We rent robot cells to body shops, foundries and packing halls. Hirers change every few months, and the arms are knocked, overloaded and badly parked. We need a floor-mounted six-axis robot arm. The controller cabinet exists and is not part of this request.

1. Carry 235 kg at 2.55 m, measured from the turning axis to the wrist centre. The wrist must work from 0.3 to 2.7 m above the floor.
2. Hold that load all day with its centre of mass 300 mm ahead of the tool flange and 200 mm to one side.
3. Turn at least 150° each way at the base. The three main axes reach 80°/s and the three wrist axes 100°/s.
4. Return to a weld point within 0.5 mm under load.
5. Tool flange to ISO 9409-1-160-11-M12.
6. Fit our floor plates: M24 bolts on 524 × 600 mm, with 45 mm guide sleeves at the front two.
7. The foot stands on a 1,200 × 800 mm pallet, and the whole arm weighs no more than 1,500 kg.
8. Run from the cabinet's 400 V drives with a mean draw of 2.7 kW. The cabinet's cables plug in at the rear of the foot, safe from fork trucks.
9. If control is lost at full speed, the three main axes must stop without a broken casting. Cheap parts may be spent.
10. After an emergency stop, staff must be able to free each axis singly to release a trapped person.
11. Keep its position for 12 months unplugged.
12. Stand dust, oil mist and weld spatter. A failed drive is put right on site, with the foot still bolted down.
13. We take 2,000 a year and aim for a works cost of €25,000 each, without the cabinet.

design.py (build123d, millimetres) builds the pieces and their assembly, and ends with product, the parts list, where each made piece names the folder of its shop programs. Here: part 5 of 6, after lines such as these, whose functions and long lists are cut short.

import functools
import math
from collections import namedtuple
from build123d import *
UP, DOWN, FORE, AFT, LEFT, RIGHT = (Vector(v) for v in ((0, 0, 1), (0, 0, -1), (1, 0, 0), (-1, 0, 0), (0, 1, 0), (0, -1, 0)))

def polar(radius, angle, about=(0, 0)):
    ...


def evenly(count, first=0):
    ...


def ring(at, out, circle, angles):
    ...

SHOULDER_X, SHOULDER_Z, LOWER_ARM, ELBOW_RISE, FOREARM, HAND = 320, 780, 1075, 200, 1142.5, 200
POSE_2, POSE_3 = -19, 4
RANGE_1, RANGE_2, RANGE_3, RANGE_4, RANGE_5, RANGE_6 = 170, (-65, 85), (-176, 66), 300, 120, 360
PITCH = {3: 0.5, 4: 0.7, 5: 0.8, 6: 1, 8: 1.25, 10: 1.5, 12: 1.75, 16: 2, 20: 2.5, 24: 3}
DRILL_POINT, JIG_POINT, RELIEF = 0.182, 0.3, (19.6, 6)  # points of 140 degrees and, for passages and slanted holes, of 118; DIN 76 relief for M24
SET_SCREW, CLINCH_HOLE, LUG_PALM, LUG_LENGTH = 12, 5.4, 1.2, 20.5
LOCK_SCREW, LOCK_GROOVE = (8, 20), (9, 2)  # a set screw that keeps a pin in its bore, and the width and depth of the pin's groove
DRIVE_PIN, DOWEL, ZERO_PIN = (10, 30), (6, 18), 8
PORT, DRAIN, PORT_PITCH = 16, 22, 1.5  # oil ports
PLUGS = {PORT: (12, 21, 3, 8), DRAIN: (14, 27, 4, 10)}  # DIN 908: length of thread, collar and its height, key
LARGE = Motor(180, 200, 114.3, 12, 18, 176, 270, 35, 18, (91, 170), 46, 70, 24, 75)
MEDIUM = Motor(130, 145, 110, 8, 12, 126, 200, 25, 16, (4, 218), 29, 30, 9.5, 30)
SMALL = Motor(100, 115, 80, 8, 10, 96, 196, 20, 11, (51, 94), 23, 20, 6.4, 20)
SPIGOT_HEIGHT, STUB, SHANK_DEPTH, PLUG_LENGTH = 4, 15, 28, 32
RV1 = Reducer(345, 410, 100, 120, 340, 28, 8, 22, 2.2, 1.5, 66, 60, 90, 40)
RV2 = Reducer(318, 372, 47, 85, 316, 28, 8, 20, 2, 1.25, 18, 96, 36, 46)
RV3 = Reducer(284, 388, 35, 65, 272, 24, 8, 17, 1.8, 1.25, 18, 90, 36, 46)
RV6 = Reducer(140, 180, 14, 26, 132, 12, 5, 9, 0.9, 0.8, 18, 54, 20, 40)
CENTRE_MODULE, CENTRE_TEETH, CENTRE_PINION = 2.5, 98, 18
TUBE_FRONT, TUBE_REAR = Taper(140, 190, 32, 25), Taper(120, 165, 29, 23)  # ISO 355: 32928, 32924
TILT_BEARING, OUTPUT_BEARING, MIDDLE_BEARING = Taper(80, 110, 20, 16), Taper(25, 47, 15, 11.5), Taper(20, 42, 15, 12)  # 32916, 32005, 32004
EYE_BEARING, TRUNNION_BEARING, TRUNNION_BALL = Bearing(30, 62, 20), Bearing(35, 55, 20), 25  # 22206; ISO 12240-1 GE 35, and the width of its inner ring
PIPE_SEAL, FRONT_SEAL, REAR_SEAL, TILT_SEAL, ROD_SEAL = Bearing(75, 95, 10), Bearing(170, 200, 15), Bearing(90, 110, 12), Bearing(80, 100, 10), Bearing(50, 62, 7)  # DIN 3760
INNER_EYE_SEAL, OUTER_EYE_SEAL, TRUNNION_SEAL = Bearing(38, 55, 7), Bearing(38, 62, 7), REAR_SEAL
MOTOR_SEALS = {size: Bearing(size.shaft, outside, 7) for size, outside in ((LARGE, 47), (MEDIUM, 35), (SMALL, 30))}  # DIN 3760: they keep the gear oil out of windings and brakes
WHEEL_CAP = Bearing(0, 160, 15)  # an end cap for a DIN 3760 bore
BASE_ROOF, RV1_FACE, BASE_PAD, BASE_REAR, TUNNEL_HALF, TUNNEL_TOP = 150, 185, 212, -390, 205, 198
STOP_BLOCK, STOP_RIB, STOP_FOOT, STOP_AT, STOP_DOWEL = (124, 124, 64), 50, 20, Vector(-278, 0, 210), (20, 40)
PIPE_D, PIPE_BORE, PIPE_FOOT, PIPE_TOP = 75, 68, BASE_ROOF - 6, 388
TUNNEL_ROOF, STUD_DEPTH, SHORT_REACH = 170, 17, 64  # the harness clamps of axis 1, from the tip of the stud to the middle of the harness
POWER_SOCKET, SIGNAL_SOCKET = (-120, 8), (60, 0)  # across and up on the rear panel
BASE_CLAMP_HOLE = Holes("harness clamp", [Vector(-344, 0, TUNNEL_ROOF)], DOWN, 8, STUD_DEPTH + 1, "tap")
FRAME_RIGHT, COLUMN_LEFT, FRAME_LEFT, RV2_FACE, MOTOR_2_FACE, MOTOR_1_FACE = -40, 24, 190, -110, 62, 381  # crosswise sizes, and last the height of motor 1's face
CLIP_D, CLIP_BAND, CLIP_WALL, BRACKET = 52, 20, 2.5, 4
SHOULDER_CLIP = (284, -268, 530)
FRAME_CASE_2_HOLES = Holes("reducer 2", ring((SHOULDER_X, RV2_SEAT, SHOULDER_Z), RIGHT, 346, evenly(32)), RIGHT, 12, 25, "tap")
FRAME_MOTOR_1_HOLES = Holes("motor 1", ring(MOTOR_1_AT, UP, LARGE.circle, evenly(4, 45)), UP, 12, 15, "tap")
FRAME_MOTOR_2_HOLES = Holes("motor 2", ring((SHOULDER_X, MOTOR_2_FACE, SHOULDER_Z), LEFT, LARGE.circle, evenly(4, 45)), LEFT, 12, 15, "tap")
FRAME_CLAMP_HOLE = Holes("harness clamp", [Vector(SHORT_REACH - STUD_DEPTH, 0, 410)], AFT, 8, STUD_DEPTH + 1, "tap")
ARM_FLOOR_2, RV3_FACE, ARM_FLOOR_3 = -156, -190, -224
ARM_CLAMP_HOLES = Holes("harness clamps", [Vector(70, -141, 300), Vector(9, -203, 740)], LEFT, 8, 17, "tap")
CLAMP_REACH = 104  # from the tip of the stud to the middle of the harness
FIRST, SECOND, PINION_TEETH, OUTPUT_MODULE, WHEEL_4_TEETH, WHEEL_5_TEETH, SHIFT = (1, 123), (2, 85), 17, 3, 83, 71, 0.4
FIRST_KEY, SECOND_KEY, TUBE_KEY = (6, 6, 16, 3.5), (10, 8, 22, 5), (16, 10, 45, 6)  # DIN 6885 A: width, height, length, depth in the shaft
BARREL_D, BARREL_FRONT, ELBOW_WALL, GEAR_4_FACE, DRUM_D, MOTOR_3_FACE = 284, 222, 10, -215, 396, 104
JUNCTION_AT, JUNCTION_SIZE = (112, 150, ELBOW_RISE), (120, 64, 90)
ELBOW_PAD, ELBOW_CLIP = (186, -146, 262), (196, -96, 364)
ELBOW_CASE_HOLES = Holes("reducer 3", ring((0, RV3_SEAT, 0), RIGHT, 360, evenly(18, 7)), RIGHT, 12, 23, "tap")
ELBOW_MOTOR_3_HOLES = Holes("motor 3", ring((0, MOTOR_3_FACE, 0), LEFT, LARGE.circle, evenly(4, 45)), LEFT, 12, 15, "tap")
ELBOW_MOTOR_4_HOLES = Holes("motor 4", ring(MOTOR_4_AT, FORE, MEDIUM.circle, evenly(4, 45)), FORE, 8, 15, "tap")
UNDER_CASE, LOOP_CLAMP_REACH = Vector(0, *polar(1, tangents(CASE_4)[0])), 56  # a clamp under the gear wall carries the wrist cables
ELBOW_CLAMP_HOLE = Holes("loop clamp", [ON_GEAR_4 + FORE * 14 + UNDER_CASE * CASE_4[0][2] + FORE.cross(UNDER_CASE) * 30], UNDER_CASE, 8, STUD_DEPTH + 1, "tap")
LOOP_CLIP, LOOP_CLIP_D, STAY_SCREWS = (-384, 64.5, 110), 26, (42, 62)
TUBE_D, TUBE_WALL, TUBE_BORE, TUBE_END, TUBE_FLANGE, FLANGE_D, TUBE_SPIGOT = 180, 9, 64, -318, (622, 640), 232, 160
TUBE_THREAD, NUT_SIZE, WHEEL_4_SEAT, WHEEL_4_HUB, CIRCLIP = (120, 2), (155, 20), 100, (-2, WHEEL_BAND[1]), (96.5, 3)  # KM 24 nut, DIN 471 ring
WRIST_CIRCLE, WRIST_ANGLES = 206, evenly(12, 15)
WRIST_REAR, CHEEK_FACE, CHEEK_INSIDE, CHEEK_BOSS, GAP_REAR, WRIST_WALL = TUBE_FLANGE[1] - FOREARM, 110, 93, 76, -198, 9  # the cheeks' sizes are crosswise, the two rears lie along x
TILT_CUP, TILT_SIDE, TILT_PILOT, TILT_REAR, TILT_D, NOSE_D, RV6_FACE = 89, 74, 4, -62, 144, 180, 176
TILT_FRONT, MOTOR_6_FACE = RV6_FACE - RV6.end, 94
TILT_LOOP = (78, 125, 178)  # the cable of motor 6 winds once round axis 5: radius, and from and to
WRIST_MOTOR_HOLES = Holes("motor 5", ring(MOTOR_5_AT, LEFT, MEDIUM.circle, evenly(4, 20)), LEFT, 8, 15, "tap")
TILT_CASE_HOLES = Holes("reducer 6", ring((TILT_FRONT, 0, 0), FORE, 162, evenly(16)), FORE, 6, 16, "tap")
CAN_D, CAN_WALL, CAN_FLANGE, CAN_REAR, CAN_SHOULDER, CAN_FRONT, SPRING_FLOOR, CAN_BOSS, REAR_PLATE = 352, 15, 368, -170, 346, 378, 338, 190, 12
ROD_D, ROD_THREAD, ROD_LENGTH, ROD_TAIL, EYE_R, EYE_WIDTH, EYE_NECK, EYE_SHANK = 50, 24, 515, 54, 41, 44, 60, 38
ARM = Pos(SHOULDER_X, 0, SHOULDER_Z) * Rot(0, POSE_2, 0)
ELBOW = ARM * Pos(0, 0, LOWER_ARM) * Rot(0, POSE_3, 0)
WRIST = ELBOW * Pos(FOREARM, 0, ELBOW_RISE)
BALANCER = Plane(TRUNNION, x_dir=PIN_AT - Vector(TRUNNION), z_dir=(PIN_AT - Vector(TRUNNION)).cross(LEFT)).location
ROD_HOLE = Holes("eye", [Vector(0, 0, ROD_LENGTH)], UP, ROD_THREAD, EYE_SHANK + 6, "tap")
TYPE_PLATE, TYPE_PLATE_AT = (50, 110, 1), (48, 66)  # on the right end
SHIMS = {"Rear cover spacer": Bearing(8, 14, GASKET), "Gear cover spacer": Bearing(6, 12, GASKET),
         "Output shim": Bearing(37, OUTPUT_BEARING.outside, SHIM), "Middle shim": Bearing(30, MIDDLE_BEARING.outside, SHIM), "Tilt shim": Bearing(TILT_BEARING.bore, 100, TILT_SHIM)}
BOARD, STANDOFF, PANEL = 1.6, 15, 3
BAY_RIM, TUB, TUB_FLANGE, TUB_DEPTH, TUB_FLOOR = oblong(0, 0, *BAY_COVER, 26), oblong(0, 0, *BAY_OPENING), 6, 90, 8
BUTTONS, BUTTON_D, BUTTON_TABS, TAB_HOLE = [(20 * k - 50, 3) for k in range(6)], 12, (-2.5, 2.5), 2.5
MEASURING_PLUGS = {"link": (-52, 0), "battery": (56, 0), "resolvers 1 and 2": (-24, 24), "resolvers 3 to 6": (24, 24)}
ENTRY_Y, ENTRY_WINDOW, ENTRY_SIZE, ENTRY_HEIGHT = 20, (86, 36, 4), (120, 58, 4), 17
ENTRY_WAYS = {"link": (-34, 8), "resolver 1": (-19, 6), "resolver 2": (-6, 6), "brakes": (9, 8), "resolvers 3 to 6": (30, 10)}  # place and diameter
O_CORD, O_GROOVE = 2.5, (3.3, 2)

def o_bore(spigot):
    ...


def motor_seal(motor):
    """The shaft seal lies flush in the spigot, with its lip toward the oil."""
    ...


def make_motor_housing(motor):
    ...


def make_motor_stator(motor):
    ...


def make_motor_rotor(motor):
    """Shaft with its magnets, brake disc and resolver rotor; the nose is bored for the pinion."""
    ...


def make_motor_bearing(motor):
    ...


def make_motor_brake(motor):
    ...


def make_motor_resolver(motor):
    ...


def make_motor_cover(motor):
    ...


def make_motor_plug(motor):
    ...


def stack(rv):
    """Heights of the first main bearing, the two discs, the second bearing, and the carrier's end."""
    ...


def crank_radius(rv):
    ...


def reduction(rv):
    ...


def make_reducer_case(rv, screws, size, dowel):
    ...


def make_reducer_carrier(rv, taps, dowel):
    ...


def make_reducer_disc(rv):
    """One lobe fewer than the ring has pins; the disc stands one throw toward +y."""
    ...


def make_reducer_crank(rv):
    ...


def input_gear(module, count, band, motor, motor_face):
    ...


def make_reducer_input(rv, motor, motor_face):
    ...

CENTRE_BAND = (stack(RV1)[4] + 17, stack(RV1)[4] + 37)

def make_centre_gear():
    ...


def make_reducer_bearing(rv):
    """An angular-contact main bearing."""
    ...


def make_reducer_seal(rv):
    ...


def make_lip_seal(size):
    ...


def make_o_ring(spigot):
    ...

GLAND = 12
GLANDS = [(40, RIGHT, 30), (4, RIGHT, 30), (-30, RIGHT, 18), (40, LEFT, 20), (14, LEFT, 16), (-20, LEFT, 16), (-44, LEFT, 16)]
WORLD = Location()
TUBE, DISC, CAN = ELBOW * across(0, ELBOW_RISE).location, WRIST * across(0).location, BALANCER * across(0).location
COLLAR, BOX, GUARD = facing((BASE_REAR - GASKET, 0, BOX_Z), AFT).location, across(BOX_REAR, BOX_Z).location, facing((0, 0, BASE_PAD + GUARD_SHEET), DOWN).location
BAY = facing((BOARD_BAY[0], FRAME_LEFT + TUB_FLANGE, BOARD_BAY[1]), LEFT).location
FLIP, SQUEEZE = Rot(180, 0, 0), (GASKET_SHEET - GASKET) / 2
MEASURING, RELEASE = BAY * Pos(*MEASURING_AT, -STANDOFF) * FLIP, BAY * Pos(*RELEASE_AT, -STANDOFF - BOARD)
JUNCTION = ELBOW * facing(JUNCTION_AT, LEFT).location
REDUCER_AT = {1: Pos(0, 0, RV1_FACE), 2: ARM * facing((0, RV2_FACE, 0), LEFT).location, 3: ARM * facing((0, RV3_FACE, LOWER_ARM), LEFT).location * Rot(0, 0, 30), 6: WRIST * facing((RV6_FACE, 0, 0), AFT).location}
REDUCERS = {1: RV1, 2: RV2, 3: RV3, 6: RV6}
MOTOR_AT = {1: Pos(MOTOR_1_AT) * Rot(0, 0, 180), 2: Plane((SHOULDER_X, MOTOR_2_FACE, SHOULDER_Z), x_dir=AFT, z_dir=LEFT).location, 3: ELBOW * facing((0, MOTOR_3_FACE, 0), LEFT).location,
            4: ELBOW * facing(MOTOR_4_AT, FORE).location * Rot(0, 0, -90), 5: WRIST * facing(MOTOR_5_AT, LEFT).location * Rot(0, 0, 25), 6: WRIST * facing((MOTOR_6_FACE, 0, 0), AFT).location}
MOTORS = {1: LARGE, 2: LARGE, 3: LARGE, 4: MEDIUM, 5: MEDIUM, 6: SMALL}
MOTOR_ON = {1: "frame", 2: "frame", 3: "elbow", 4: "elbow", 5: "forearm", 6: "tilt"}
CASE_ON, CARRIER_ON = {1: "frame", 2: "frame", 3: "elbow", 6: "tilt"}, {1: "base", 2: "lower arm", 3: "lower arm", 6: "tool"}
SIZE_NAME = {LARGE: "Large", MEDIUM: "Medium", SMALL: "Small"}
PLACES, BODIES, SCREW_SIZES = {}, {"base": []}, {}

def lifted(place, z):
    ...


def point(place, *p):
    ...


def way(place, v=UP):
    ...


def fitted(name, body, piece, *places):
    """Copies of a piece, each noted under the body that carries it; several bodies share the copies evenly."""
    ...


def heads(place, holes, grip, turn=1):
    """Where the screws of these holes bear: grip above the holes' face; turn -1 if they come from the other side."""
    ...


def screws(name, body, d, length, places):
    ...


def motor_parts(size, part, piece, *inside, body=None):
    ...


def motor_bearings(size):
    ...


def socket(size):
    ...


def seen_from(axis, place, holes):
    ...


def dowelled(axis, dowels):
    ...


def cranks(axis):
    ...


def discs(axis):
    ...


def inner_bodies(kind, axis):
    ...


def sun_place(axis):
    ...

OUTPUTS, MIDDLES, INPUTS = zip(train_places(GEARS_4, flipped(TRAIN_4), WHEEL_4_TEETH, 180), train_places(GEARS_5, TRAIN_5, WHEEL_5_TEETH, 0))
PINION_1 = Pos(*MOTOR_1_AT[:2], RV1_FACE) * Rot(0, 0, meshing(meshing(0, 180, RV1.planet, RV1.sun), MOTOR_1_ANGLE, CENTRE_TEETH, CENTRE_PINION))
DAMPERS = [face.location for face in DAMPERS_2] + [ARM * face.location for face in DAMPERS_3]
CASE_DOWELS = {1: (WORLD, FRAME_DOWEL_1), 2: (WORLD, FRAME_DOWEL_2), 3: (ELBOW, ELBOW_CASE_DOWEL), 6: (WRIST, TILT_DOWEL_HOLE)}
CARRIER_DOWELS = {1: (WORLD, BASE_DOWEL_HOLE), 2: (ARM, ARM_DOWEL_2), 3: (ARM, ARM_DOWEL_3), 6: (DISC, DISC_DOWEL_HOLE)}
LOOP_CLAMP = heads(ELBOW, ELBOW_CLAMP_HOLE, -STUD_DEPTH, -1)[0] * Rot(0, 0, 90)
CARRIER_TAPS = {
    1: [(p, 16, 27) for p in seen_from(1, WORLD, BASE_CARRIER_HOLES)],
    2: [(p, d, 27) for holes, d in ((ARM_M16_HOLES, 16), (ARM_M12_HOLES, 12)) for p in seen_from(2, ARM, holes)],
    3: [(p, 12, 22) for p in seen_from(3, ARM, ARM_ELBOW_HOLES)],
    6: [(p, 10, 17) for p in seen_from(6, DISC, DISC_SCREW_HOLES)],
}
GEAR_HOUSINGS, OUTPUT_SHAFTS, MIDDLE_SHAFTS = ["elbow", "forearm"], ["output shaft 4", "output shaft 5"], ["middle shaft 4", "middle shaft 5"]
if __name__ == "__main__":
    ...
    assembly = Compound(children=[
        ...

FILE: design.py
        *fitted("Reducer 1 centre gear", "centre gear", make_centre_gear(), sun_place(1)),  # Reducer 1 centre gear
        *fitted("Reducer 1 input gear", "rotor 1", input_gear(CENTRE_MODULE, CENTRE_PINION, CENTRE_BAND, LARGE, MOTOR_1_FACE - RV1_FACE), PINION_1),  # Reducer 1 input gear
        *fitted("Reducer 2 case", CASE_ON[2], make_reducer_case(RV2, seen_from(2, WORLD, FRAME_CASE_2_HOLES), 12, dowelled(2, CASE_DOWELS)), REDUCER_AT[2]),  # Reducer 2 case
        *fitted("Reducer 2 carrier", CARRIER_ON[2], make_reducer_carrier(RV2, CARRIER_TAPS[2], dowelled(2, CARRIER_DOWELS)), REDUCER_AT[2]),  # Reducer 2 carrier
        *fitted("Reducer 2 main bearing", CASE_ON[2], make_reducer_bearing(RV2), *[lifted(REDUCER_AT[2], z) for z in stack(RV2)[::3]]),  # Reducer 2 main bearing
        *fitted("Reducer 2 seal", CASE_ON[2], make_reducer_seal(RV2), lifted(REDUCER_AT[2], RV2.thick + 2)),  # Reducer 2 seal
        *fitted("Reducer 2 crankshaft", inner_bodies("crank", 2), make_reducer_crank(RV2), *cranks(2)),  # Reducer 2 crankshaft
        *fitted("Reducer 2 disc", inner_bodies("disc", 2), make_reducer_disc(RV2), *discs(2)),  # Reducer 2 disc
        *fitted("Reducer 2 O ring", CASE_ON[2], make_o_ring(RV2.body), lifted(REDUCER_AT[2], RV2.end - O_GROOVE[1] / 2)),  # Reducer 2 O ring
        *fitted("Reducer 2 input gear", "rotor 2", make_reducer_input(RV2, LARGE, MOTOR_2_FACE - RV2_FACE), sun_place(2)),  # Reducer 2 input gear
        *fitted("Reducer 3 case", CASE_ON[3], make_reducer_case(RV3, seen_from(3, ELBOW, ELBOW_CASE_HOLES), 12, dowelled(3, CASE_DOWELS)), REDUCER_AT[3]),  # Reducer 3 case
        *fitted("Reducer 3 carrier", CARRIER_ON[3], make_reducer_carrier(RV3, CARRIER_TAPS[3], dowelled(3, CARRIER_DOWELS)), REDUCER_AT[3]),  # Reducer 3 carrier
        *fitted("Reducer 3 main bearing", CASE_ON[3], make_reducer_bearing(RV3), *[lifted(REDUCER_AT[3], z) for z in stack(RV3)[::3]]),  # Reducer 3 main bearing
        *fitted("Reducer 3 seal", CASE_ON[3], make_reducer_seal(RV3), lifted(REDUCER_AT[3], RV3.thick + 2)),  # Reducer 3 seal
        *fitted("Reducer 3 crankshaft", inner_bodies("crank", 3), make_reducer_crank(RV3), *cranks(3)),  # Reducer 3 crankshaft
        *fitted("Reducer 3 disc", inner_bodies("disc", 3), make_reducer_disc(RV3), *discs(3)),  # Reducer 3 disc
        *fitted("Reducer 3 O ring", CASE_ON[3], make_o_ring(RV3.body), lifted(REDUCER_AT[3], RV3.end - O_GROOVE[1] / 2)),  # Reducer 3 O ring
        *fitted("Reducer 3 input gear", "rotor 3", make_reducer_input(RV3, LARGE, MOTOR_3_FACE - RV3_FACE), sun_place(3)),  # Reducer 3 input gear
        *fitted("Reducer 6 case", CASE_ON[6], make_reducer_case(RV6, seen_from(6, WRIST, TILT_CASE_HOLES), 6, dowelled(6, CASE_DOWELS)), REDUCER_AT[6]),  # Reducer 6 case
        *fitted("Reducer 6 carrier", CARRIER_ON[6], make_reducer_carrier(RV6, CARRIER_TAPS[6], dowelled(6, CARRIER_DOWELS)), REDUCER_AT[6]),  # Reducer 6 carrier
        *fitted("Reducer 6 main bearing", CASE_ON[6], make_reducer_bearing(RV6), *[lifted(REDUCER_AT[6], z) for z in stack(RV6)[::3]]),  # Reducer 6 main bearing
        *fitted("Reducer 6 seal", CASE_ON[6], make_reducer_seal(RV6), lifted(REDUCER_AT[6], RV6.thick + 2)),  # Reducer 6 seal
        *fitted("Reducer 6 crankshaft", inner_bodies("crank", 6), make_reducer_crank(RV6), *cranks(6)),  # Reducer 6 crankshaft
        *fitted("Reducer 6 disc", inner_bodies("disc", 6), make_reducer_disc(RV6), *discs(6)),  # Reducer 6 disc
        *fitted("Reducer 6 O ring", CASE_ON[6], make_o_ring(RV6.body), lifted(REDUCER_AT[6], RV6.end - O_GROOVE[1] / 2)),  # Reducer 6 O ring
        *fitted("Reducer 6 input gear", "rotor 6", make_reducer_input(RV6, SMALL, RV6_FACE - MOTOR_6_FACE), sun_place(6)),  # Reducer 6 input gear
        *motor_parts(LARGE, "housing", make_motor_housing(LARGE)),  # Large motor housing
        *motor_parts(LARGE, "stator", make_motor_stator(LARGE)),  # Large motor stator
        *motor_parts(LARGE, "brake", make_motor_brake(LARGE)),  # Large motor brake
        *motor_parts(LARGE, "resolver", make_motor_resolver(LARGE)),  # Large motor resolver
        *motor_parts(LARGE, "cover", make_motor_cover(LARGE)),  # Large motor cover
        *motor_parts(LARGE, "rotor", make_motor_rotor(LARGE), body="rotor {}"),  # Large motor rotor
        *motor_parts(LARGE, "bearing", make_motor_bearing(LARGE), *motor_bearings(LARGE)),  # Large motor bearing
        *motor_parts(LARGE, "seal", make_lip_seal(MOTOR_SEALS[LARGE]), motor_seal(LARGE)),  # Large motor seal
        *motor_parts(LARGE, "plug", make_motor_plug(LARGE), socket(LARGE)),  # Large motor plug
        *motor_parts(LARGE, "O ring", make_o_ring(LARGE.spigot), Pos(0, 0, O_GROOVE[1] / 2)),  # Large motor O ring
        *motor_parts(MEDIUM, "housing", make_motor_housing(MEDIUM)),  # Medium motor housing
        *motor_parts(MEDIUM, "stator", make_motor_stator(MEDIUM)),  # Medium motor stator
        *motor_parts(MEDIUM, "brake", make_motor_brake(MEDIUM)),  # Medium motor brake
        *motor_parts(MEDIUM, "resolver", make_motor_resolver(MEDIUM)),  # Medium motor resolver
        *motor_parts(MEDIUM, "cover", make_motor_cover(MEDIUM)),  # Medium motor cover
        *motor_parts(MEDIUM, "rotor", make_motor_rotor(MEDIUM), body="rotor {}"),  # Medium motor rotor
        *motor_parts(MEDIUM, "bearing", make_motor_bearing(MEDIUM), *motor_bearings(MEDIUM)),  # Medium motor bearing
        *motor_parts(MEDIUM, "seal", make_lip_seal(MOTOR_SEALS[MEDIUM]), motor_seal(MEDIUM)),  # Medium motor seal
        *motor_parts(MEDIUM, "plug", make_motor_plug(MEDIUM), socket(MEDIUM)),  # Medium motor plug
        *motor_parts(MEDIUM, "O ring", make_o_ring(MEDIUM.spigot), Pos(0, 0, O_GROOVE[1] / 2)),  # Medium motor O ring
        *motor_parts(SMALL, "housing", make_motor_housing(SMALL)),  # Small motor housing
        *motor_parts(SMALL, "stator", make_motor_stator(SMALL)),  # Small motor stator
        *motor_parts(SMALL, "brake", make_motor_brake(SMALL)),  # Small motor brake
        *motor_parts(SMALL, "resolver", make_motor_resolver(SMALL)),  # Small motor resolver
        *motor_parts(SMALL, "cover", make_motor_cover(SMALL)),  # Small motor cover
        *motor_parts(SMALL, "rotor", make_motor_rotor(SMALL), body="rotor {}"),  # Small motor rotor
        *motor_parts(SMALL, "bearing", make_motor_bearing(SMALL), *motor_bearings(SMALL)),  # Small motor bearing
        *motor_parts(SMALL, "seal", make_lip_seal(MOTOR_SEALS[SMALL]), motor_seal(SMALL)),  # Small motor seal
        *motor_parts(SMALL, "plug", make_motor_plug(SMALL), socket(SMALL)),  # Small motor plug
        *motor_parts(SMALL, "O ring", make_o_ring(SMALL.spigot), Pos(0, 0, O_GROOVE[1] / 2)),  # Small motor O ring
        *screws("Large motor screw", ["frame", "frame", "elbow"], 12, 30, heads(WORLD, FRAME_MOTOR_1_HOLES, LARGE.plate) + heads(WORLD, FRAME_MOTOR_2_HOLES, LARGE.plate) + heads(ELBOW, ELBOW_MOTOR_3_HOLES, LARGE.plate)),  # Large motor screw
        *screws("Medium motor screw", GEAR_HOUSINGS, 8, 25, heads(ELBOW, ELBOW_MOTOR_4_HOLES, MEDIUM.plate) + heads(WRIST, WRIST_MOTOR_HOLES, MEDIUM.plate)),  # Medium motor screw
        *screws("Small motor screw", "tilt", 8, 20, [MOTOR_AT[6] * Pos(p) for p in ring((0, 0, SMALL.plate), UP, SMALL.circle, evenly(4, 45))]),  # Small motor screw
    ])

    # ------------------------------------------------------------ pieces
    WHITE, DARK, IRON, ALLOY, GEAR_STEEL, TOUGH = "#dededb paint", "#303032 paint", "ductile iron", "aluminium A356", "case-hardening steel 16MnCr5", "alloy steel 42CrMo4"

    def made(material, finish, *names, **more):
        return {name: {"folder": name.lower().replace(" ", "_"), "material": material, "finish": finish, **more} for name in names}

    def bought(what, grams, finish="ground steel", material="bearing steel 100Cr6", **more):
        return {"bought": what, "grams": grams, "finish": finish, "material": material, **more}

    def thread(male, d, start, end, pitch=None):
        return {"male": male, "d": d, "pitch": pitch or PITCH[d], "from": start, "to": end}

    def motor_pieces(size, what, grams):
        """The motor's catalogue mass is shared among its parts."""
        name, (r, z) = f"{SIZE_NAME[size]} motor", size.socket
        parts = {"housing": (0.17, "black paint", "aluminium A380"), "stator": (0.38, "copper", "electrical steel M270-35A"), "rotor": (0.24, "ground steel", "steel C45"), "bearing": (0.01, "ground steel", "bearing steel 100Cr6"),
                 "brake": (0.14, "zinc steel", "mild steel S235"), "resolver": (0.025, "brass", "electrical steel M270-35A"), "cover": (0.025, "black paint", "aluminium A380")}
        found = {f"{name} {part}": bought(what, round(share * grams), finish, material) for part, (share, finish, material) in parts.items()}
        found[f"{name} cover" if z > size.length else f"{name} housing"]["threads"] = [thread(False, size.plug - 6, (r, 0, z), (r - 6, 0, z), 1)]
        return {**found, f"{name} O ring": {"bought": f"ORING {o_bore(size.spigot)}x{O_CORD}", "material": "rubber NBR"},
                f"{name} seal": bought("rotary shaft seal {} x {} x {}, fkm".format(*MOTOR_SEALS[size]), round(size.shaft / 3), "black rubber", "rubber FKM"),
                f"{name} plug": bought(f"keyed hybrid plug M{size.plug - 6} for the {name.lower()}, 630 V {size.amps} A", 4 * size.plug, "nickel", "brass C360", threads=[thread(True, size.plug - 6, (0, 0, 0), (0, 0, -5), 1)])}

    def reducer_pieces(axis, what, grams, pinion, finish):
        name = f"Reducer {axis}"
        parts = {"case": (0.29, finish, IRON), "carrier": (0.41, "blackened steel", IRON), "main bearing": (0.025, "ground steel", "bearing steel 100Cr6"), "seal": (0.002, "black rubber", "rubber NBR"),
                 "crankshaft": (0.021, "ground steel", GEAR_STEEL), "disc": (0.085, "ground steel", "bearing steel 100Cr6"), "input gear": (pinion / grams, "ground steel", GEAR_STEEL)}
        found = {f"{name} {part}": bought(what, round(share * grams), finish, material) for part, (share, finish, material) in parts.items()}
        found[f"{name} carrier"]["threads"] = [thread(False, d, (*p, 0), (*p, depth)) for p, d, depth in CARRIER_TAPS[axis]]
        if axis == 1:
            found[f"{name} centre gear"] = bought(what, 7000, material=GEAR_STEEL)
        if axis == 6:
            found[f"{name} carrier"]["threads"].append(thread(False, PORT, (0, 0, 0), (0, 0, RV6.thick), PORT_PITCH))
            found[f"{name} case"]["threads"] = [thread(False, SMALL.screw, p, p + DOWN * 11) for p in ring((0, 0, RV6_FACE - MOTOR_6_FACE), UP, SMALL.circle, evenly(4, 45))]
        return {**found, f"{name} O ring": {"bought": f"ORING {o_bore(REDUCERS[axis].body)}x{O_CORD}", "material": "rubber NBR"}}

    def bearing(name, what, size, grams, parts=(("cup", 0.34), ("cone", 0.66))):
        return {f"{name} {part}": bought("{}, {} x {} x {}".format(what, *size), round(share * grams)) for part, share in parts}

    # Cap screws are class 12.9; they, the studs and the set screws go in with locking compound.
    PAINTED_OVER = ("Neck screw", "Elbow hub screw", "Rear plate screw", "Sleeve screw", "Rear cover screw", "Bracket screw", "Stay screw", "Box screw")
    PLATED = ("Shoulder screw M16", "Shoulder screw M12", "Wrist screw", "Guard screw", "Clip screw", "Pad screw")
    COILS = ("Outer spring", "Middle spring", "Inner spring")
    RINGS = (("outer ring", 0.5), ("inner ring", 0.5))
    PIECES = {
        **made(IRON, WHITE, "Base", "Frame", "Lower arm", "Elbow housing", "Wrist housing", "Tilt body", "Balancer housing", "Guide sleeve"),
        **made(IRON, WHITE, "Forearm tube", inside="cast iron"),
        **made(IRON, "phosphated steel", "Piston"),
        **made(ALLOY, WHITE, "Rear gear cover", "Wrist gear cover", "Wrist cable cover", "Tilt cap", "Board box"),
        **made(ALLOY, DARK, "Box collar"),
        **made(GEAR_STEEL, "ground steel", "Axis 4 wheel", "Axis 5 wheel", "Output pinion", "Middle pinion", "Motor pinion", "First wheel", "Second wheel"),
        **made(TOUGH, "blackened steel", "Tool disc", "Wrist trunnion", "Rod pin", "Eccentric bush"),
        **made(TOUGH, "chrome", "Piston rod", threads=[thread(False, ROD_THREAD, (0, 0, ROD_LENGTH), (0, 0, ROD_LENGTH - ROD_HOLE.depth))]),
        **made(TOUGH, WHITE, "Rod eye", threads=[thread(True, ROD_THREAD, (0, 0, -EYE_NECK - RELIEF[1]), (0, 0, -EYE_NECK - EYE_SHANK))]),
        **made("structural steel S355", WHITE, "Stop pin"),
        **made("steel C45", WHITE, "Trunnion pin", "Eye cap"),
        **made("steel C45", "blackened steel", "Stop block", "Sync block"),
        **made("aluminium 6061-T6", "aluminium", "Button guard", "Plug sleeve"),
        **made("steel DC01", DARK, "Pad cover"),
        **made("mild steel S235", WHITE, "Rear plate", "Board cover", "Shoulder bracket", "Elbow bracket", "Loop stay"),
        **made("mild steel S235", "zinc steel", "Cable pipe", "Shoulder damper plate", "Elbow damper plate"),
        **made("steel DC01", "zinc steel", "Guard"),
        **made("steel DC01", WHITE, "Connector box", "Box end"),
        **made("phosphor bronze", "bronze", "Liner"),
        **made("spring steel", "phosphated steel", *COILS),
        **made("rubber NBR", "black rubber", "Collar gasket", "Rear gasket", "Wrist gear gasket", "Wrist cable gasket", "Board gasket"),
        **made("foam", "black rubber", "Box gasket"),
        **made("rubber NBR", "#b4b4b0 plastic", "Shoulder damper", "Elbow damper"),
        **made("acetal (POM)", "black plastic", "Pipe bush"),
        **made("FR4", "green", "Measurement board", "Brake release board"),
        **motor_pieces(LARGE, "AC servo motor 400 V 5 kW, 24 N m, 4000 rpm, 180 flange, with 24 V 42 N m brake, resolver and thermistor", 24000),
        **motor_pieces(MEDIUM, "AC servo motor 400 V 2 kW, 9.5 N m, 5000 rpm, 130 flange, with 24 V 12 N m brake, resolver and thermistor", 10000),
        **motor_pieces(SMALL, "AC servo motor 400 V 2 kW, 6.4 N m, 5000 rpm, 100 flange, with 24 V 9 N m brake, resolver and thermistor", 6500),
        **reducer_pieces(1, "hollow cycloidal reducer, 4900 N m, with centre gear and pinion, 203:1", 92000, 420, WHITE),
        **reducer_pieces(2, "cycloidal reducer, 5400 N m, 246:1", 70000, 140, DARK),
        **reducer_pieces(3, "cycloidal reducer, 4900 N m, 231:1", 57000, 440, WHITE),
        **reducer_pieces(6, "cycloidal reducer with motor flange, 700 N m, 121:1", 8000, 30, WHITE),
        **bearing("Front bearing", "taper roller bearing 32928", TUBE_FRONT, 2550),
        **bearing("Rear bearing", "taper roller bearing 32924", TUBE_REAR, 1800),
        **bearing("Tilt bearing", "taper roller bearing 32916", TILT_BEARING, 560),
        **bearing("Output bearing", "tapered roller bearing ISO 355 4CC", OUTPUT_BEARING, 115),
        **bearing("Middle bearing", "tapered roller bearing ISO 355 3CC", MIDDLE_BEARING, 97),
        **bearing("Eye bearing", "spherical roller bearing 22206", EYE_BEARING, 290, RINGS),
        **bearing("Trunnion bearing", "spherical plain bearing GE35, PTFE-lined and sealed", TRUNNION_BEARING._replace(width=TRUNNION_BALL), 230, RINGS),
        **{name: bought("{} {} x {} x {}, nbr".format(what, *size), grams, "black rubber", "rubber NBR") for name, what, size, grams in (
            ("Pipe seal", "rotary shaft seal", PIPE_SEAL, 50), ("Front seal", "rotary shaft seal", FRONT_SEAL, 240), ("Rear seal", "rotary shaft seal", REAR_SEAL, 70),
            ("Tilt seal", "rotary shaft seal", TILT_SEAL, 55), ("Trunnion seal", "rotary shaft seal", TRUNNION_SEAL, 70), ("Inner eye seal", "rotary shaft seal", INNER_EYE_SEAL, 17),
            ("Outer eye seal", "rotary shaft seal", OUTER_EYE_SEAL, 24), ("Rod wiper", "rod wiper seal", ROD_SEAL, 15))},
        **{name: bought("parallel key DIN6885 A {} x {} x {}".format(*key), round(key[0] * key[1] * key[2] / 140), material="steel C45") for name, key in (("First key", FIRST_KEY), ("Second key", SECOND_KEY), ("Tube key", TUBE_KEY))},
        **{name: {"bought": "ISO4762 M{}x{}".format(*size), "finish": WHITE if name in PAINTED_OVER else "zinc steel" if name in PLATED else "blackened steel"} for name, size in SCREW_SIZES.items()},
        **{name: bought("shim ring {} x {} x {}, steel, DIN 988".format(*size), round((size.outside ** 2 - size.bore ** 2) * size.width / 162, 1), material="steel DC01") for name, size in SHIMS.items()},
        **{name: {"bought": f"ISO4026 M{d}x{SET_SCREW}", "finish": WHITE} for name, d in (("Thread plug", 12), ("Blanking screw", 8), ("Eye set screw", 6))},
        **{name: {"bought": "ISO7040 M6"} for name in ("Clip nut", "Earth nut", "Battery nut")},
        "Lock screw": {"bought": "ISO4026 M{}x{}".format(*LOCK_SCREW), "finish": WHITE},
        "Cable entry": bought("split cable entry frame, size 16 B, with five slit grommets and gasket, IP66", 90, "black plastic", "PA6"),
        "Coupling": bought(f"keyed hybrid cable plug and socket M23, 630 V {SMALL.amps} A", 130, "nickel", "brass C360"),
        "Grease nipple": bought("funnel grease nipple DIN 3405 A M6", 2, "zinc steel", "mild steel S235", threads=[thread(True, 6, (0, 0, 0), (0, 0, -6))]),
        "Socket nut": {"bought": "CLINCH M4"},
        "Wheel end cap": bought("rubber-covered end cap seal {} x {}, nbr".format(*WHEEL_CAP[1:]), 230, "black rubber", "rubber NBR"),
        "Breather": bought(f"breather plug M{PORT}x{PORT_PITCH} with filter", 14, "black plastic", "PA6", threads=[thread(True, PORT, (0, 0, 0), (0, 0, -PLUGS[PORT][0]), PORT_PITCH)]),
        "Type plate": bought("blank self-adhesive type plate {} x {} x {}".format(*TYPE_PLATE), 15, "aluminium", "aluminium 5052-H32"),
        "Base O ring": {"bought": f"ORING {o_bore(MEDIUM.spigot)}x{O_CORD}", "material": "rubber NBR"},
        "Earth lug": bought("bare ring terminal 10 mm2, M6", 3, "tinned copper", "copper"),
        "Dowel": bought("dowel pin ISO 8734 {} x {}".format(*DOWEL), 4),
        "Stop dowel": bought("dowel pin ISO 8734 {} x {}".format(*STOP_DOWEL), 98),
        "Drive pin": bought("dowel pin ISO 8734 {} x {}".format(*DRIVE_PIN), 18),
        **{name: bought("diamond dowel pin {} x {}, hardened, shank m6".format(*size), grams) for name, size, grams in (("Diamond pin", DOWEL, 3), ("Gearbox dowel", DRIVE_PIN, 15))},
        "Tab washer": bought("tab washer MB24, DIN 5406", 105, "blackened steel", "steel DC01"),
        **{name: bought(f"rubber-lined pipe clamp {d} mm on an M8 stud, {kind}", grams, "zinc steel", "steel DC01", threads=[thread(True, 8, (0, 0, 0), (0, 0, d / 2 + 18 - reach))])
           for name, d, kind, grams, reach in (("Arm clamp", CLIP_D, "long", 110, CLAMP_REACH), ("Harness clamp", CLIP_D, "short", 95, SHORT_REACH), ("Loop clamp", LOOP_CLIP_D, "short", 55, LOOP_CLAMP_REACH))},
        "Lock nut": bought("lock nut KM24, M120x2", 1050, "blackened steel", "steel C45", threads=[thread(False, TUBE_THREAD[0], (0, 0, 0), (0, 0, NUT_SIZE[1]), TUBE_THREAD[1])]),
        "Piston nut": bought("prevailing torque nut ISO 7042 M24", 110, "zinc steel", "steel C45", threads=[thread(False, ROD_THREAD, (0, 0, 0), (0, 0, 21.5))]),
        "Circlip": bought("shaft circlip DIN 471 100 x 3, groove 96.5 x 3.15", 51, "blackened spring steel", "spring steel"),
        "Eye circlip": bought("bore circlip DIN 472 62 x 2, groove 65 x 2.15", 11, "blackened spring steel", "spring steel"),
        **{name: bought(f"screw plug DIN908 M{d}x{PORT_PITCH} with captive seal", grams, "zinc steel", "mild steel S235", threads=[thread(True, d, (0, 0, 0), (0, 0, -PLUGS[d][0]), PORT_PITCH)])
           for name, d, grams in (("Oil plug", PORT, 25), ("Drain plug", DRAIN, 55))},
        "Rubber buffer": bought("rubber buffer 50 x 16 with M8 stud", 55, "black rubber", "rubber NR", threads=[thread(True, 8, (0, 0, 0), (0, 0, -20))]),
        "Harness clip": bought("P-clip 52 mm, band 20 wide, rubber-lined steel, M6", 60, "zinc steel", "steel DC01"),
        **{name: bought("P-clip 26 mm, band 20 wide, rubber-lined steel, M6", 35, "blackened steel", "steel DC01") for name in ("Loop clip", "Battery clip", "Coupling clip")},
        "Standoff": bought("hexagon standoff M3 x 15, female-female", 2, "brass", "brass C360", threads=[thread(False, 3, (0, 0, 0), (0, 0, STANDOFF))]),
        "Push button": bought("panel push button 12 mm, momentary, flush, 2 A", 6, "stainless steel", "stainless steel 304", threads=[thread(True, BUTTON_D, (0, 0, 0), (0, 0, -12), 0.75)]),
        "Button nut": bought("panel nut M12 x 0.75, 14 across flats", 1, "nickel", "brass C360", threads=[thread(False, BUTTON_D, (0, 0, 0), (0, 0, 3), 0.75)]),
        "Battery": bought("lithium battery pack 7.2 V with protection and fuse", 60, "black plastic", "ABS"),
        "Power socket": bought("keyed heavy-duty panel socket, 9 x 70 A and 9 x 40 A 690 V, 24 x 10 A and earth", 450, DARK, "aluminium A380"),
        "Signal socket": bought("keyed round panel socket, 12 poles", 60, DARK, "aluminium A380"),
        "Junction box": bought("harness junction box with keyed inserts and seven glands", 900, WHITE, "aluminium A380"),
    }

    # ------------------------------------------------------------ joints and gearing
    def copies(*names):
        return [f"{name}-{k + 1}" for name in names for k in range(len(PLACES[name]))]

    def motor(axis, *parts):
        """The copies of these parts that belong to the motor of an axis."""
        sisters = [k for k in MOTORS if MOTORS[k] is MOTORS[axis]]
        sets = [copies(f"{SIZE_NAME[MOTORS[axis]]} motor {part}") for part in parts]
        return [c for found in sets for k, c in enumerate(found) if sisters[k * len(sisters) // len(found)] == axis]

    def pinion(axis):
        return f"Reducer {axis} input gear-1" if axis in REDUCERS else f"Motor pinion-{axis - 3}"

    def hinge(name, on, moves, place, axis, travel=None):
        return {"name": name, "type": "hinge", "on": on, "moves": moves, "at": place.position, "axis": AXIS[axis], **({"range": travel} if travel else {})}

    def couple(follows, drive, ratio, follower, driver, **more):
        return {"follows": follows, "drive": drive, "ratio": ratio, "between": [follower, driver], **more}

    AXIS = {1: UP, 2: LEFT, 3: LEFT, 4: way(TUBE), 5: LEFT, 6: way(TUBE)}
    JOINTS = [
        hinge("axis 1", "base", "frame", REDUCER_AT[1], 1, [-RANGE_1, RANGE_1]),
        hinge("axis 2", "frame", "lower arm", ARM, 2, [a - POSE_2 for a in RANGE_2]),
        hinge("axis 3", "lower arm", "elbow", ELBOW, 3, [a - POSE_3 for a in RANGE_3]),
        hinge("axis 4", "elbow", "forearm", TUBE, 4, [-RANGE_4, RANGE_4]),
        hinge("axis 5", "forearm", "tilt", WRIST, 5, [-RANGE_5, RANGE_5]),
        hinge("axis 6", "tilt", "tool", REDUCER_AT[6], 6, [-RANGE_6, RANGE_6]),
        hinge("balancer swing", "frame", "balancer", BALANCER, 2),
        {"name": "balancer stroke", "type": "slide", "on": "balancer", "moves": "rod", "at": point(CAN, 0, 0, CAN_FRONT), "axis": way(CAN), "range": [-19, 226]},
        hinge("centre gear", "frame", "centre gear", lifted(REDUCER_AT[1], CENTRE_BAND[0]), 1),
        *[hinge(f"rotor {k}", MOTOR_ON[k], f"rotor {k}", MOTOR_AT[k], k) for k in MOTORS],
    ]
    COUPLES = [couple("centre gear", "axis 1", -reduction(RV1), "Reducer 1 centre gear-1", "Reducer 1 carrier-1", unit=True),
               couple("rotor 1", "centre gear", -CENTRE_TEETH / CENTRE_PINION, "Reducer 1 input gear-1", "Reducer 1 centre gear-1")]
    for k, rv in REDUCERS.items():
        sense = 1 if k in (2, 6) else -1  # the carrier turns, or the case
        JOINTS += [hinge(body, CARRIER_ON[k], body, lifted(place, stack(rv)[2]), k) for body, place in zip(inner_bodies("crank", k), cranks(k))]
        JOINTS += [hinge(body, f"crank {k}a", body, place * Pos(crank_radius(rv), 0, rv.disc / 2), k) for body, place in zip(inner_bodies("disc", k), discs(k))]
        COUPLES += [couple(body, f"axis {k}", sense * rv.pins, f"Reducer {k} disc-{n}", f"Reducer {k} {'carrier' if sense > 0 else 'case'}-1", unit=True) for n, body in enumerate(inner_bodies("disc", k), 1)]
        COUPLES += [couple(body, f"disc {k}a", -1, f"Reducer {k} crankshaft-{n}", f"Reducer {k} disc-1", unit=True) for n, body in enumerate(inner_bodies("crank", k), 1)]
        if k > 1:
            COUPLES.append(couple(f"rotor {k}", f"crank {k}a", -reduction(rv) / rv.pins, f"Reducer {k} input gear-1", f"Reducer {k} crankshaft-1", unit=True))

    for n, (k, wheel) in enumerate(((4, WHEEL_4_TEETH), (5, WHEEL_5_TEETH))):
        JOINTS += [hinge(OUTPUT_SHAFTS[n], GEAR_HOUSINGS[n], OUTPUT_SHAFTS[n], OUTPUTS[n], k), hinge(MIDDLE_SHAFTS[n], GEAR_HOUSINGS[n], MIDDLE_SHAFTS[n], MIDDLES[n], k)]
        COUPLES += [couple(OUTPUT_SHAFTS[n], f"axis {k}", -wheel / PINION_TEETH, f"Output pinion-{n + 1}", f"Axis {k} wheel-1"),
                    couple(MIDDLE_SHAFTS[n], OUTPUT_SHAFTS[n], -SECOND[1] / PINION_TEETH, f"Middle pinion-{n + 1}", f"Second wheel-{n + 1}"),
                    couple(f"rotor {k}", MIDDLE_SHAFTS[n], -FIRST[1] / PINION_TEETH, f"Motor pinion-{n + 1}", f"First wheel-{n + 1}")]
    TWO_STAGES = FIRST[1] * SECOND[1] / PINION_TEETH ** 3
    RATIO = {1: reduction(RV1) * CENTRE_TEETH / CENTRE_PINION, 2: reduction(RV2), 3: reduction(RV3), 4: TWO_STAGES * WHEEL_4_TEETH, 5: TWO_STAGES * WHEEL_5_TEETH, 6: reduction(RV6)}
    GEARING = {1: (4900, 12250), 2: (5400, 13500), 3: (4900, 12250), 4: (1600, 3000), 5: (1360, 2700), 6: (700, 1750)}  # rated and starting torque; the controller keeps below the second
    EFFICIENCY, SPEED = {1: 0.88, 2: 0.9, 3: 0.9, 4: 0.94, 5: 0.94, 6: 0.9}, {1: 100, 2: 90, 3: 90, 4: 170, 5: 120, 6: 190}

    # Wheels and pinions are shrunk, not pressed, and the dowels are m6 pins shut in between blind H7 holes
    PRESSED = [
        ("Cable pipe-1", "Base-1"), ("Pipe seal-1", "Frame-1"), ("Rod pin-1", "Lower arm-1"), ("Rod wiper-1", "Guide sleeve-1"), ("Eye bearing outer ring-1", "Rod eye-1"),
        ("Front bearing cup-1", "Elbow housing-1"), ("Rear bearing cup-1", "Elbow housing-1"), ("Front seal-1", "Elbow housing-1"), ("Rear seal-1", "Rear gear cover-1"),
        ("Front bearing cone-1", "Forearm tube-1"), *zip(copies("Dowel", "Diamond pin"), ["Elbow housing-1", "Wrist housing-1"] * 2 + ["Forearm tube-1", "Tilt body-1", "Tool disc-1"]),
        *zip(copies("Gearbox dowel"), ("Frame-1", "Frame-1", "Elbow housing-1", "Base-1", "Lower arm-1", "Lower arm-1")),
        *[(c, "Cable pipe-1") for c in copies("Pipe bush")], ("Inner eye seal-1", "Rod eye-1"), ("Outer eye seal-1", "Rod eye-1"), ("Trunnion seal-1", "Wrist housing-1"),
        *[(c, seat) for name, seat in (("Liner", "Guide sleeve-1"), ("Trunnion pin", "Frame-1"), ("Trunnion bearing outer ring", "Balancer housing-1"), ("Tilt seal", "Wrist housing-1"), ("Tilt bearing cup", "Wrist housing-1")) for c in copies(name)],
        *zip(copies("Trunnion bearing inner ring"), copies("Trunnion pin")), *zip(copies("Tilt bearing cone"), ("Axis 5 wheel-1", "Wrist trunnion-1")),
        *[pair for name in ("Eccentric bush", "Middle bearing cup") for pair in zip(copies(name), ("Elbow housing-1", "Rear gear cover-1", "Wrist housing-1", "Wrist gear cover-1"))],
        *zip(copies("Output bearing cup"), copies("Eccentric bush")),
        *[(c, f"{shaft}-{k // 2 + 1}") for name, shaft in (("Output bearing cone", "Output pinion"), ("Middle bearing cone", "Middle pinion")) for k, c in enumerate(copies(name))],
        *[motor(k, "seal", "housing") for k in MOTORS], *[(pinion(k), *motor(k, "rotor")) for k in MOTORS], ("Axis 4 wheel-1", "Forearm tube-1"), *zip(copies("Second wheel", "First wheel"), copies("Output pinion", "Middle pinion")),
        *[(c, "Tilt body-1") for c in copies("Drive pin")], *[(c, "Connector box-1") for c in copies("Socket nut")],
        ("Eye bearing inner ring-1", "Rod pin-1"), *[(c, "Base-1") for c in copies("Stop dowel")], ("Wheel end cap-1", "Axis 5 wheel-1"), ("Plug sleeve-1", *motor(6, "plug")),
    ]
    BLOCKS, BLOCK_PLATES = copies("Shoulder damper", "Elbow damper"), copies("Shoulder damper plate", "Elbow damper plate")

    # ------------------------------------------------------------ order of assembly
    def put(names, side=None, travel=60):
        return {"put": [names] if isinstance(names, str) else names, **({"from": side, "travel": travel} if side is not None else {})}

    def each(names, travel=None):
        """Screws, plugs and pins go in along their own axes, one step for each direction."""
        steps = {}
        for c in names:
            name, _, number = c.rpartition("-")
            axis = way(PLACES[name][int(number) - 1])
            steps.setdefault(tuple(round(v, 3) + 0 for v in axis), put([], axis, travel or SCREW_SIZES[name][1] + 2))["put"].append(c)
        return list(steps.values())

    def screwed(*names):
        return [step for name in names for step in each(copies(name))]

    def group(name, *steps):
        return {"group": name, "steps": list(steps)}

    def motor_steps(axis, travel=90, plug=True):
        """The pinion is pressed into the shaft on the bench."""
        side = way(MOTOR_AT[axis])
        return [group(f"motor {axis}", put(motor(axis, "housing", "stator", "rotor", "bearing", "brake", "resolver", "cover")), put(motor(axis, "seal"), -side), put(pinion(axis), -side)),
                put(motor(axis, "O ring"), side, travel), put(f"@motor {axis}", side, travel), *each(motor(axis, "screw")), *each(motor(axis, "plug") * plug, 30)]

    def reducer(axis):
        return copies(*[name for name in PLACES if name.startswith(f"Reducer {axis}") and not name.endswith(("O ring", "input gear"))])

    def train_steps(n, side, wheel, gasket, lid, joint):
        """Both shafts get their wheels and bearing cones on the bench press. Their wheels overlap, so they are meshed from the side and lowered into the cups together."""
        inner, outer, middle, output = 2 * n - 1, 2 * n, MIDDLE_SHAFTS[n - 1], OUTPUT_SHAFTS[n - 1]
        return [
            *[put(f"{name}-{inner}", side) for name in ("Eccentric bush", "Output bearing cup", "Middle bearing cup")], *wheel,
            group(middle, put(f"Middle pinion-{n}"), put(f"First key-{n}", way(MIDDLES[n - 1], FORE)), put(f"First wheel-{n}", -side),
                  put(f"Middle bearing cone-{inner}", -side), put(f"Middle bearing cone-{outer}", side)),
            group(output, put(f"Output pinion-{n}"), put(f"Second key-{n}", way(OUTPUTS[n - 1], FORE)), put(f"Second wheel-{n}", side),
                  put(f"Output bearing cone-{inner}", -side), put(f"Output bearing cone-{outer}", side)),
            group(f"train {n}", put(f"@{middle}"), put(f"@{output}", (OUTPUTS[n - 1].position - MIDDLES[n - 1].position).normalized(), 90)),
            put(f"@train {n}", side, 130), put([f"Dowel-{n}", f"Diamond pin-{n}"], side), put(gasket, side, 110), put(copies(f"{joint} spacer"), side, 20),
            group(f"lid {n}", put(lid), *[put(c, -side, 110) for c in (f"Eccentric bush-{outer}", f"Output shim-{n}", f"Output bearing cup-{outer}", f"Middle shim-{n}", f"Middle bearing cup-{outer}")]),
            put(f"@lid {n}", side, 110), *screwed(f"{joint} screw")]

    def damper_steps(*numbers):
        return [step for k in numbers for step in (group(f"damper {k + 1}", put(BLOCK_PLATES[k]), put(BLOCKS[k], way(DAMPERS[k]), 10)), put(f"@damper {k + 1}", RIGHT if k < 2 else LEFT, 90),
                                                   *each(copies("Damper screw")[2 * k:2 * k + 2], 100))]

    AHEAD, ALONG_ROD = way(TUBE), way(CAN)
    CLAMP_WAYS = ([RIGHT * 38, (-40, 0, -270), RIGHT * 200], [RIGHT * 30, FORE * 30, (0, -6, 60), UP * 275, RIGHT * 200])  # through the open hubs
    # Tight bearing cones are pressed on their shafts on the bench.
    ORDER = [
        group("foot", put("Base-1"), put("Cable pipe-1", DOWN, 400), put(["Pipe bush-1", "Earth lug-1"], DOWN), {"put": ["Harness clamp-1"], "path": [DOWN * 25, FORE * 130, DOWN * 160]}, *each(["Earth screw-1"])),
        put("@foot"), put(["Base O ring-1", "Gearbox dowel-4"], UP, 220),
        put(copies("Stop dowel"), UP), put("Stop block-1", UP), *screwed("Stop block screw"), put("Collar gasket-1", AFT), put("Box collar-1", AFT), *screwed("Collar screw"),
        group("box", put("Connector box-1"), put(copies("Box end"), FORE, 150), put(copies("Socket nut"), FORE, 20), *each(["Earth screw-2"]), put("Earth lug-2", FORE, 20), put("Earth nut-1", FORE, 20),
              put(["Power socket-1", "Signal socket-1"], AFT), *screwed("Socket screw"), *each(["Type plate-1"], 20)),
        put("Box gasket-1", AFT), put("@box", AFT), *screwed("Box screw"), put("Guard-1", UP), *screwed("Guard screw"),
        group("turntable", put("Frame-1"), put("Pipe seal-1", DOWN, 90), put(["Reducer 1 O ring-1", "Gearbox dowel-1"], DOWN), put(reducer(1), DOWN, 120), *screwed("Neck screw"),
              put("Stop pin-1", DOWN, 70), *each(["Lock screw-1"], 25)),
        put("@turntable", UP, 240), *screwed("Base screw"), put("Pipe bush-2", UP), put("Harness clamp-2", AFT, 25), *motor_steps(1),
        put(["Reducer 2 O ring-1", "Gearbox dowel-2"], RIGHT), put(reducer(2), RIGHT, 160), *screwed("Shoulder gearbox screw"), *damper_steps(0, 1),
        group("arm", put("Lower arm-1"), *[{"put": [c], "path": [way(ARM, v) for v in moves]} for c, moves in zip(copies("Arm clamp"), CLAMP_WAYS)], put(copies("Gearbox dowel")[4:], LEFT)),
        put("@arm", RIGHT, 120), *screwed("Shoulder screw M16", "Shoulder screw M12"), *motor_steps(2),
        *damper_steps(2, 3), *each(copies("Rubber buffer"), 30),
        group("upper arm", put("Elbow housing-1"), put("Front bearing cup-1", AHEAD, 90), put("Rear bearing cup-1", -AHEAD, 90),
              group("tube", put("Forearm tube-1"), put("Front seal-1", -AHEAD, 560), put("Front bearing cone-1", -AHEAD, 560)),  # a split ring behind the collar drives the seal home
              put("@tube", AHEAD, 560), put("Rear bearing cone-1", -AHEAD, 160), put("Tab washer-1", -AHEAD, 140), put("Lock nut-1", -AHEAD, 140),  # the tab is bent last
              put("Tube key-1", LEFT, 20), *motor_steps(4, plug=False),
              *train_steps(1, -AHEAD, [put("Axis 4 wheel-1", -AHEAD, 110), put("Circlip-1", -AHEAD, 80)], "Rear gasket-1", "Rear gear cover-1", "Rear cover"), put("Rear seal-1", -AHEAD),
              put(["Reducer 3 O ring-1", "Gearbox dowel-3"], RIGHT, 90), put(reducer(3), RIGHT, 330), *screwed("Elbow gearbox screw"), *motor_steps(3, 200), put("Diamond pin-3", AHEAD)),
        put("@upper arm", LEFT, 120), *screwed("Elbow hub screw"),
        group("hand drive", put(reducer(6)), *motor_steps(6, plug=False)),
        group("hand", put("Tilt body-1"), put(["Reducer 6 O ring-1", "Diamond pin-4"], AHEAD), put("@hand drive", AHEAD, 280), *screwed("Hand gearbox screw"),
              put("Tilt cap-1", -AHEAD), *screwed("Cap screw"), group("disc", put("Tool disc-1"), put("Diamond pin-5", -AHEAD)), put("@disc", AHEAD), *screwed("Disc screw")),
        # The wrist is changed as a unit: the plug of motor 5 and the coupling of motor 6 lie open under the cable cover.
        group("wrist", put("Wrist housing-1"), *each(copies("Blanking screw")[4:], 20), *motor_steps(5, 260),
              *each(copies("Tilt seal"), 50), *each(copies("Tilt bearing cup"), 50), put("@hand", AHEAD, 280),
              group("trunnion", put("Wrist trunnion-1"), put("Tilt shim-1", RIGHT), put("Tilt bearing cone-2", RIGHT)), put("@trunnion", LEFT), *screwed("Trunnion screw"), put("Trunnion seal-1", LEFT),
              group("lead", put(motor(6, "plug")), put("Plug sleeve-1", LEFT, 40)), put("@lead", LEFT, 100), put("Sync block-1", way(WRIST)), *screwed("Sync screw"),
              group("coupling", put("Coupling-1"), put("Coupling clip-1", AHEAD)), put("@coupling", LEFT), *screwed("Coupling screw"),
              *train_steps(2, RIGHT, [put(copies("Drive pin"), RIGHT), group("last wheel", put("Axis 5 wheel-1"), put("Tilt bearing cone-1", LEFT)), put("@last wheel", RIGHT),
                                      *screwed("Wheel screw"), put("Wheel end cap-1", RIGHT)], "Wrist gear gasket-1", "Wrist gear cover-1", "Gear cover"),
              put("Wrist cable gasket-1", LEFT), put("Wrist cable cover-1", LEFT), *screwed("Cable cover screw")),
        put("@wrist", AHEAD), *[{"put": [c], "path": [-AHEAD * 40, way(WRIST, (0, *polar(80, a)))]} for c, a in zip(copies("Wrist screw"), WRIST_ANGLES)],
        group("guide", put("Guide sleeve-1"), put("Liner-1", -ALONG_ROD), put("Liner-2", ALONG_ROD, 70), put("Rod wiper-1", ALONG_ROD)),
        group("plunger", put("Piston rod-1"), put("Piston-1", -ALONG_ROD, 70), put("Piston nut-1", -ALONG_ROD)),
        group("balancer", put("Balancer housing-1"), *[put([f"Trunnion bearing outer ring-{n}", f"Trunnion bearing inner ring-{n}"], out) for n, out in ((1, RIGHT), (2, LEFT))],
              put("@guide", ALONG_ROD, 210), *screwed("Sleeve screw"), put(copies(*COILS), -ALONG_ROD, 520), put("@plunger", -ALONG_ROD, 620),
              put("Rod eye-1", ALONG_ROD), *each(copies("Eye set screw", "Grease nipple") + copies("Blanking screw")[:4], 20), put("Rear plate-1", -ALONG_ROD), *screwed("Rear plate screw")),
        # The springs are drawn as fitted; a press closes the balancer
        {"put": ["@balancer"], "path": [-ALONG_ROD * 700]}, *each(copies("Trunnion pin"), 80), *each(copies("Lock screw")[1:], 45),
        put("Rod pin-1", RIGHT, 120), put("Inner eye seal-1", RIGHT), put(["Eye bearing outer ring-1", "Eye bearing inner ring-1"], RIGHT), put("Eye circlip-1", RIGHT), put("Outer eye seal-1", RIGHT),
        put("Eye cap-1", RIGHT), *screwed("Eye cap screw"),
        group("boards", put("Board cover-1"), put(copies("Standoff"), RIGHT, 20), *screwed("Standoff screw"), put(copies("Push button"), LEFT, 30), put(copies("Button nut"), RIGHT, 30),
              put("Button guard-1", LEFT, 30), *screwed("Button guard screw"), put("Battery clip-1", RIGHT), put("Battery-1", DOWN), *screwed("Battery screw"), put("Battery nut-1", RIGHT, 20),
              put(["Measurement board-1", "Brake release board-1"], RIGHT, 30), *screwed("Board screw")),
        group("tub", put("Board box-1"), put("Cable entry-1", RIGHT), *screwed("Entry screw")), put("@tub", LEFT, 120), put("Board gasket-1", LEFT),
        put("@boards", LEFT), *screwed("Board cover screw"), put("Junction box-1", LEFT, 200), *screwed("Junction screw"), *each(motor(4, "plug"), 30),
        put(["Shoulder bracket-1", "Elbow bracket-1"], RIGHT, 90), *screwed("Bracket screw"), put("Loop stay-1", -AHEAD), *screwed("Stay screw"),
        put("Pad cover-1", RIGHT), *screwed("Pad screw"), put("Loop clamp-1", way(ELBOW, ELBOW_CLAMP_HOLE.out), 25),
        put("Harness clip-1", AFT, 30), put("Harness clip-2", way(ELBOW)), put("Loop clip-1", RIGHT, 30), *screwed("Clip screw"), *each(copies("Clip nut"), 11), *each(copies("Oil plug", "Drain plug", "Breather", "Thread plug"), 20),
    ]

    # ------------------------------------------------------------ cables
    def via(body, place, *points):
        """Points of a cable on a body: (x, y, z), with the direction after it where that is set."""
        return [[body, point(place, *p[:3]), way(place, p[3]) if len(p) > 3 else None] for p in points]

    def cable(d, *stretches, finish="black rubber"):
        stops = [stop for stretch in stretches for stop in stretch]
        chords = [(b[1] - a[1]).normalized() for a, b in zip(stops, stops[1:])]
        return {"d": d, "finish": finish, "through": [[body, at, (chords[k - 1] + chords[k]).normalized() if heading is None else heading] for k, (body, at, heading) in enumerate(stops)]}

    def to_motor(axis, aside=0):
        return via(MOTOR_ON[axis], MOTOR_AT[axis] * socket(MOTORS[axis]), (0, aside, PLUG_LENGTH, DOWN))

    def from_base(at, rise, x, y):
        """From a socket through the base's clamp, a slack bight and the pipe in axis 1 to the frame's clamp; x and y are its place in the bundle."""
        (u, _, roof), top = BASE_CLAMP_HOLE.at[0], FRAME_CLAMP_HOLE.at[0].Z
        return (via("base", BOX, (at[0] + y / 2, at[1] + rise, 22, UP)) + via("base", WORLD, *[(u + end, y, roof + STUD_DEPTH - SHORT_REACH - x, FORE) for end in (-12, 12)], (-88, y, 52 - x, FORE), (x, y, PIPE_FOOT - 4, UP))
                + via("frame", WORLD, (x, y, top + 12, UP)))

    def gland(number, sense):
        x, out, _ = GLANDS[number]
        return via("elbow", JUNCTION, (x, out.Y * (JUNCTION_SIZE[2] / 2 + GLAND), JUNCTION_SIZE[1] / 2, out * sense))

    def header(name, sense, aside=0):
        return via("frame", MEASURING, (MEASURING_PLUGS[name][0] + aside, MEASURING_PLUGS[name][1], BOARD + 1, UP * sense))

    def entry(name, sense):
        return via("frame", BAY * FLIP, *[(ENTRY_WAYS[name][0], ENTRY_Y, TUB_DEPTH + z, UP * sense) for z in (0, ENTRY_HEIGHT)[::sense]])

    def bight(*points):
        """A lead's slack in the board box: the cover stands 100 off for its plugs."""
        return via("frame", BAY * FLIP, *points)

    def earth(lug, aside, *points):
        return cable(5, via("base", BOX, (POWER_SOCKET[0] + aside, POWER_SOCKET[1] + 41, 22, UP)), *points, via("base", lug, (LUG_LENGTH, 0, 3.5, AFT)), finish="green plastic")

    def up_the_arm(a, b, number):
        """One of the three cables of the arm harness, a and b off the bundle's middle, from the shoulder clip to the junction box."""
        (x, y, z), (u, v, w) = SHOULDER_CLIP, ELBOW_CLIP
        return (via("frame", WORLD, (x - b, y + a, z - 10, UP), (x - b, y + a, z + 12, UP))
                + via("lower arm", ARM, (26 + 0.7 * (a - b), -258 + 0.8 * (a + b), -42), (68 + a, -240 + b, 130),
                      *[(p.X + a, p.Y - CLAMP_REACH + b, p.Z + end, UP) for p in ARM_CLAMP_HOLES.at for end in (-12, 12)],
                      (-56 + a, -304 + b, 975), (-20 + a, -306 + b, 1110 - 0.5 * a))
                + via("elbow", ELBOW, (96 + a, -296 + b, 172 - 0.6 * a), (176 + a, -236 - b, 310), (u + a, v - 44, w + b, LEFT), (u + a, v + 30, w + b, LEFT),
                      (JUNCTION_AT[0] + GLANDS[number][0] + 36, 84, w + b - 12)) + gland(number, -1))

    def round_the_back(a, number):
        """A wrist cable: under motor 4, round the loop behind the rear cover, and through the forearm tube."""
        x, y, z = LOOP_CLIP
        return (gland(number, 1) + via("elbow", ELBOW, (24 + 2 * a, 178 + a, 100, AFT), (-70, 164 + a, 80), (-140, 128 + a, 38)) + via("elbow", LOOP_CLAMP, *[(a, end, -LOOP_CLAMP_REACH, LEFT) for end in (-12, 12)])
                + via("elbow", ELBOW, (-312, 88 + a, 32), (x, y + a, z - 10, UP), (x, y + a, z + 12, UP), (x + 12, 36 + a, 178), (TUBE_END + 4, a, ELBOW_RISE, FORE))
                + via("forearm", WRIST, (WRIST_REAR - 30, a, 0, FORE)))

    def round_axis_5():
        """Motor 6's lead: one free turn that winds up and opens like a clock spring, then half a turn inward and down the trunnion."""
        r, low, high = TILT_LOOP
        turn = [(x, low + (high - low) * k / 8, z) for k, (x, z) in enumerate(polar(r, a) for a in range(-90, 271, 45))]
        inward = [(x, high - drop, z) for x, drop, z in ((25, 0, -68), (36, 2, -46), (29, 9, -18), (8, 30, -1))]
        return via("forearm", WRIST, (*turn[0], FORE), *turn[1:-1], (*turn[-1], FORE)) + via("tilt", WRIST, *inward, (0, low - 9, 0, RIGHT))
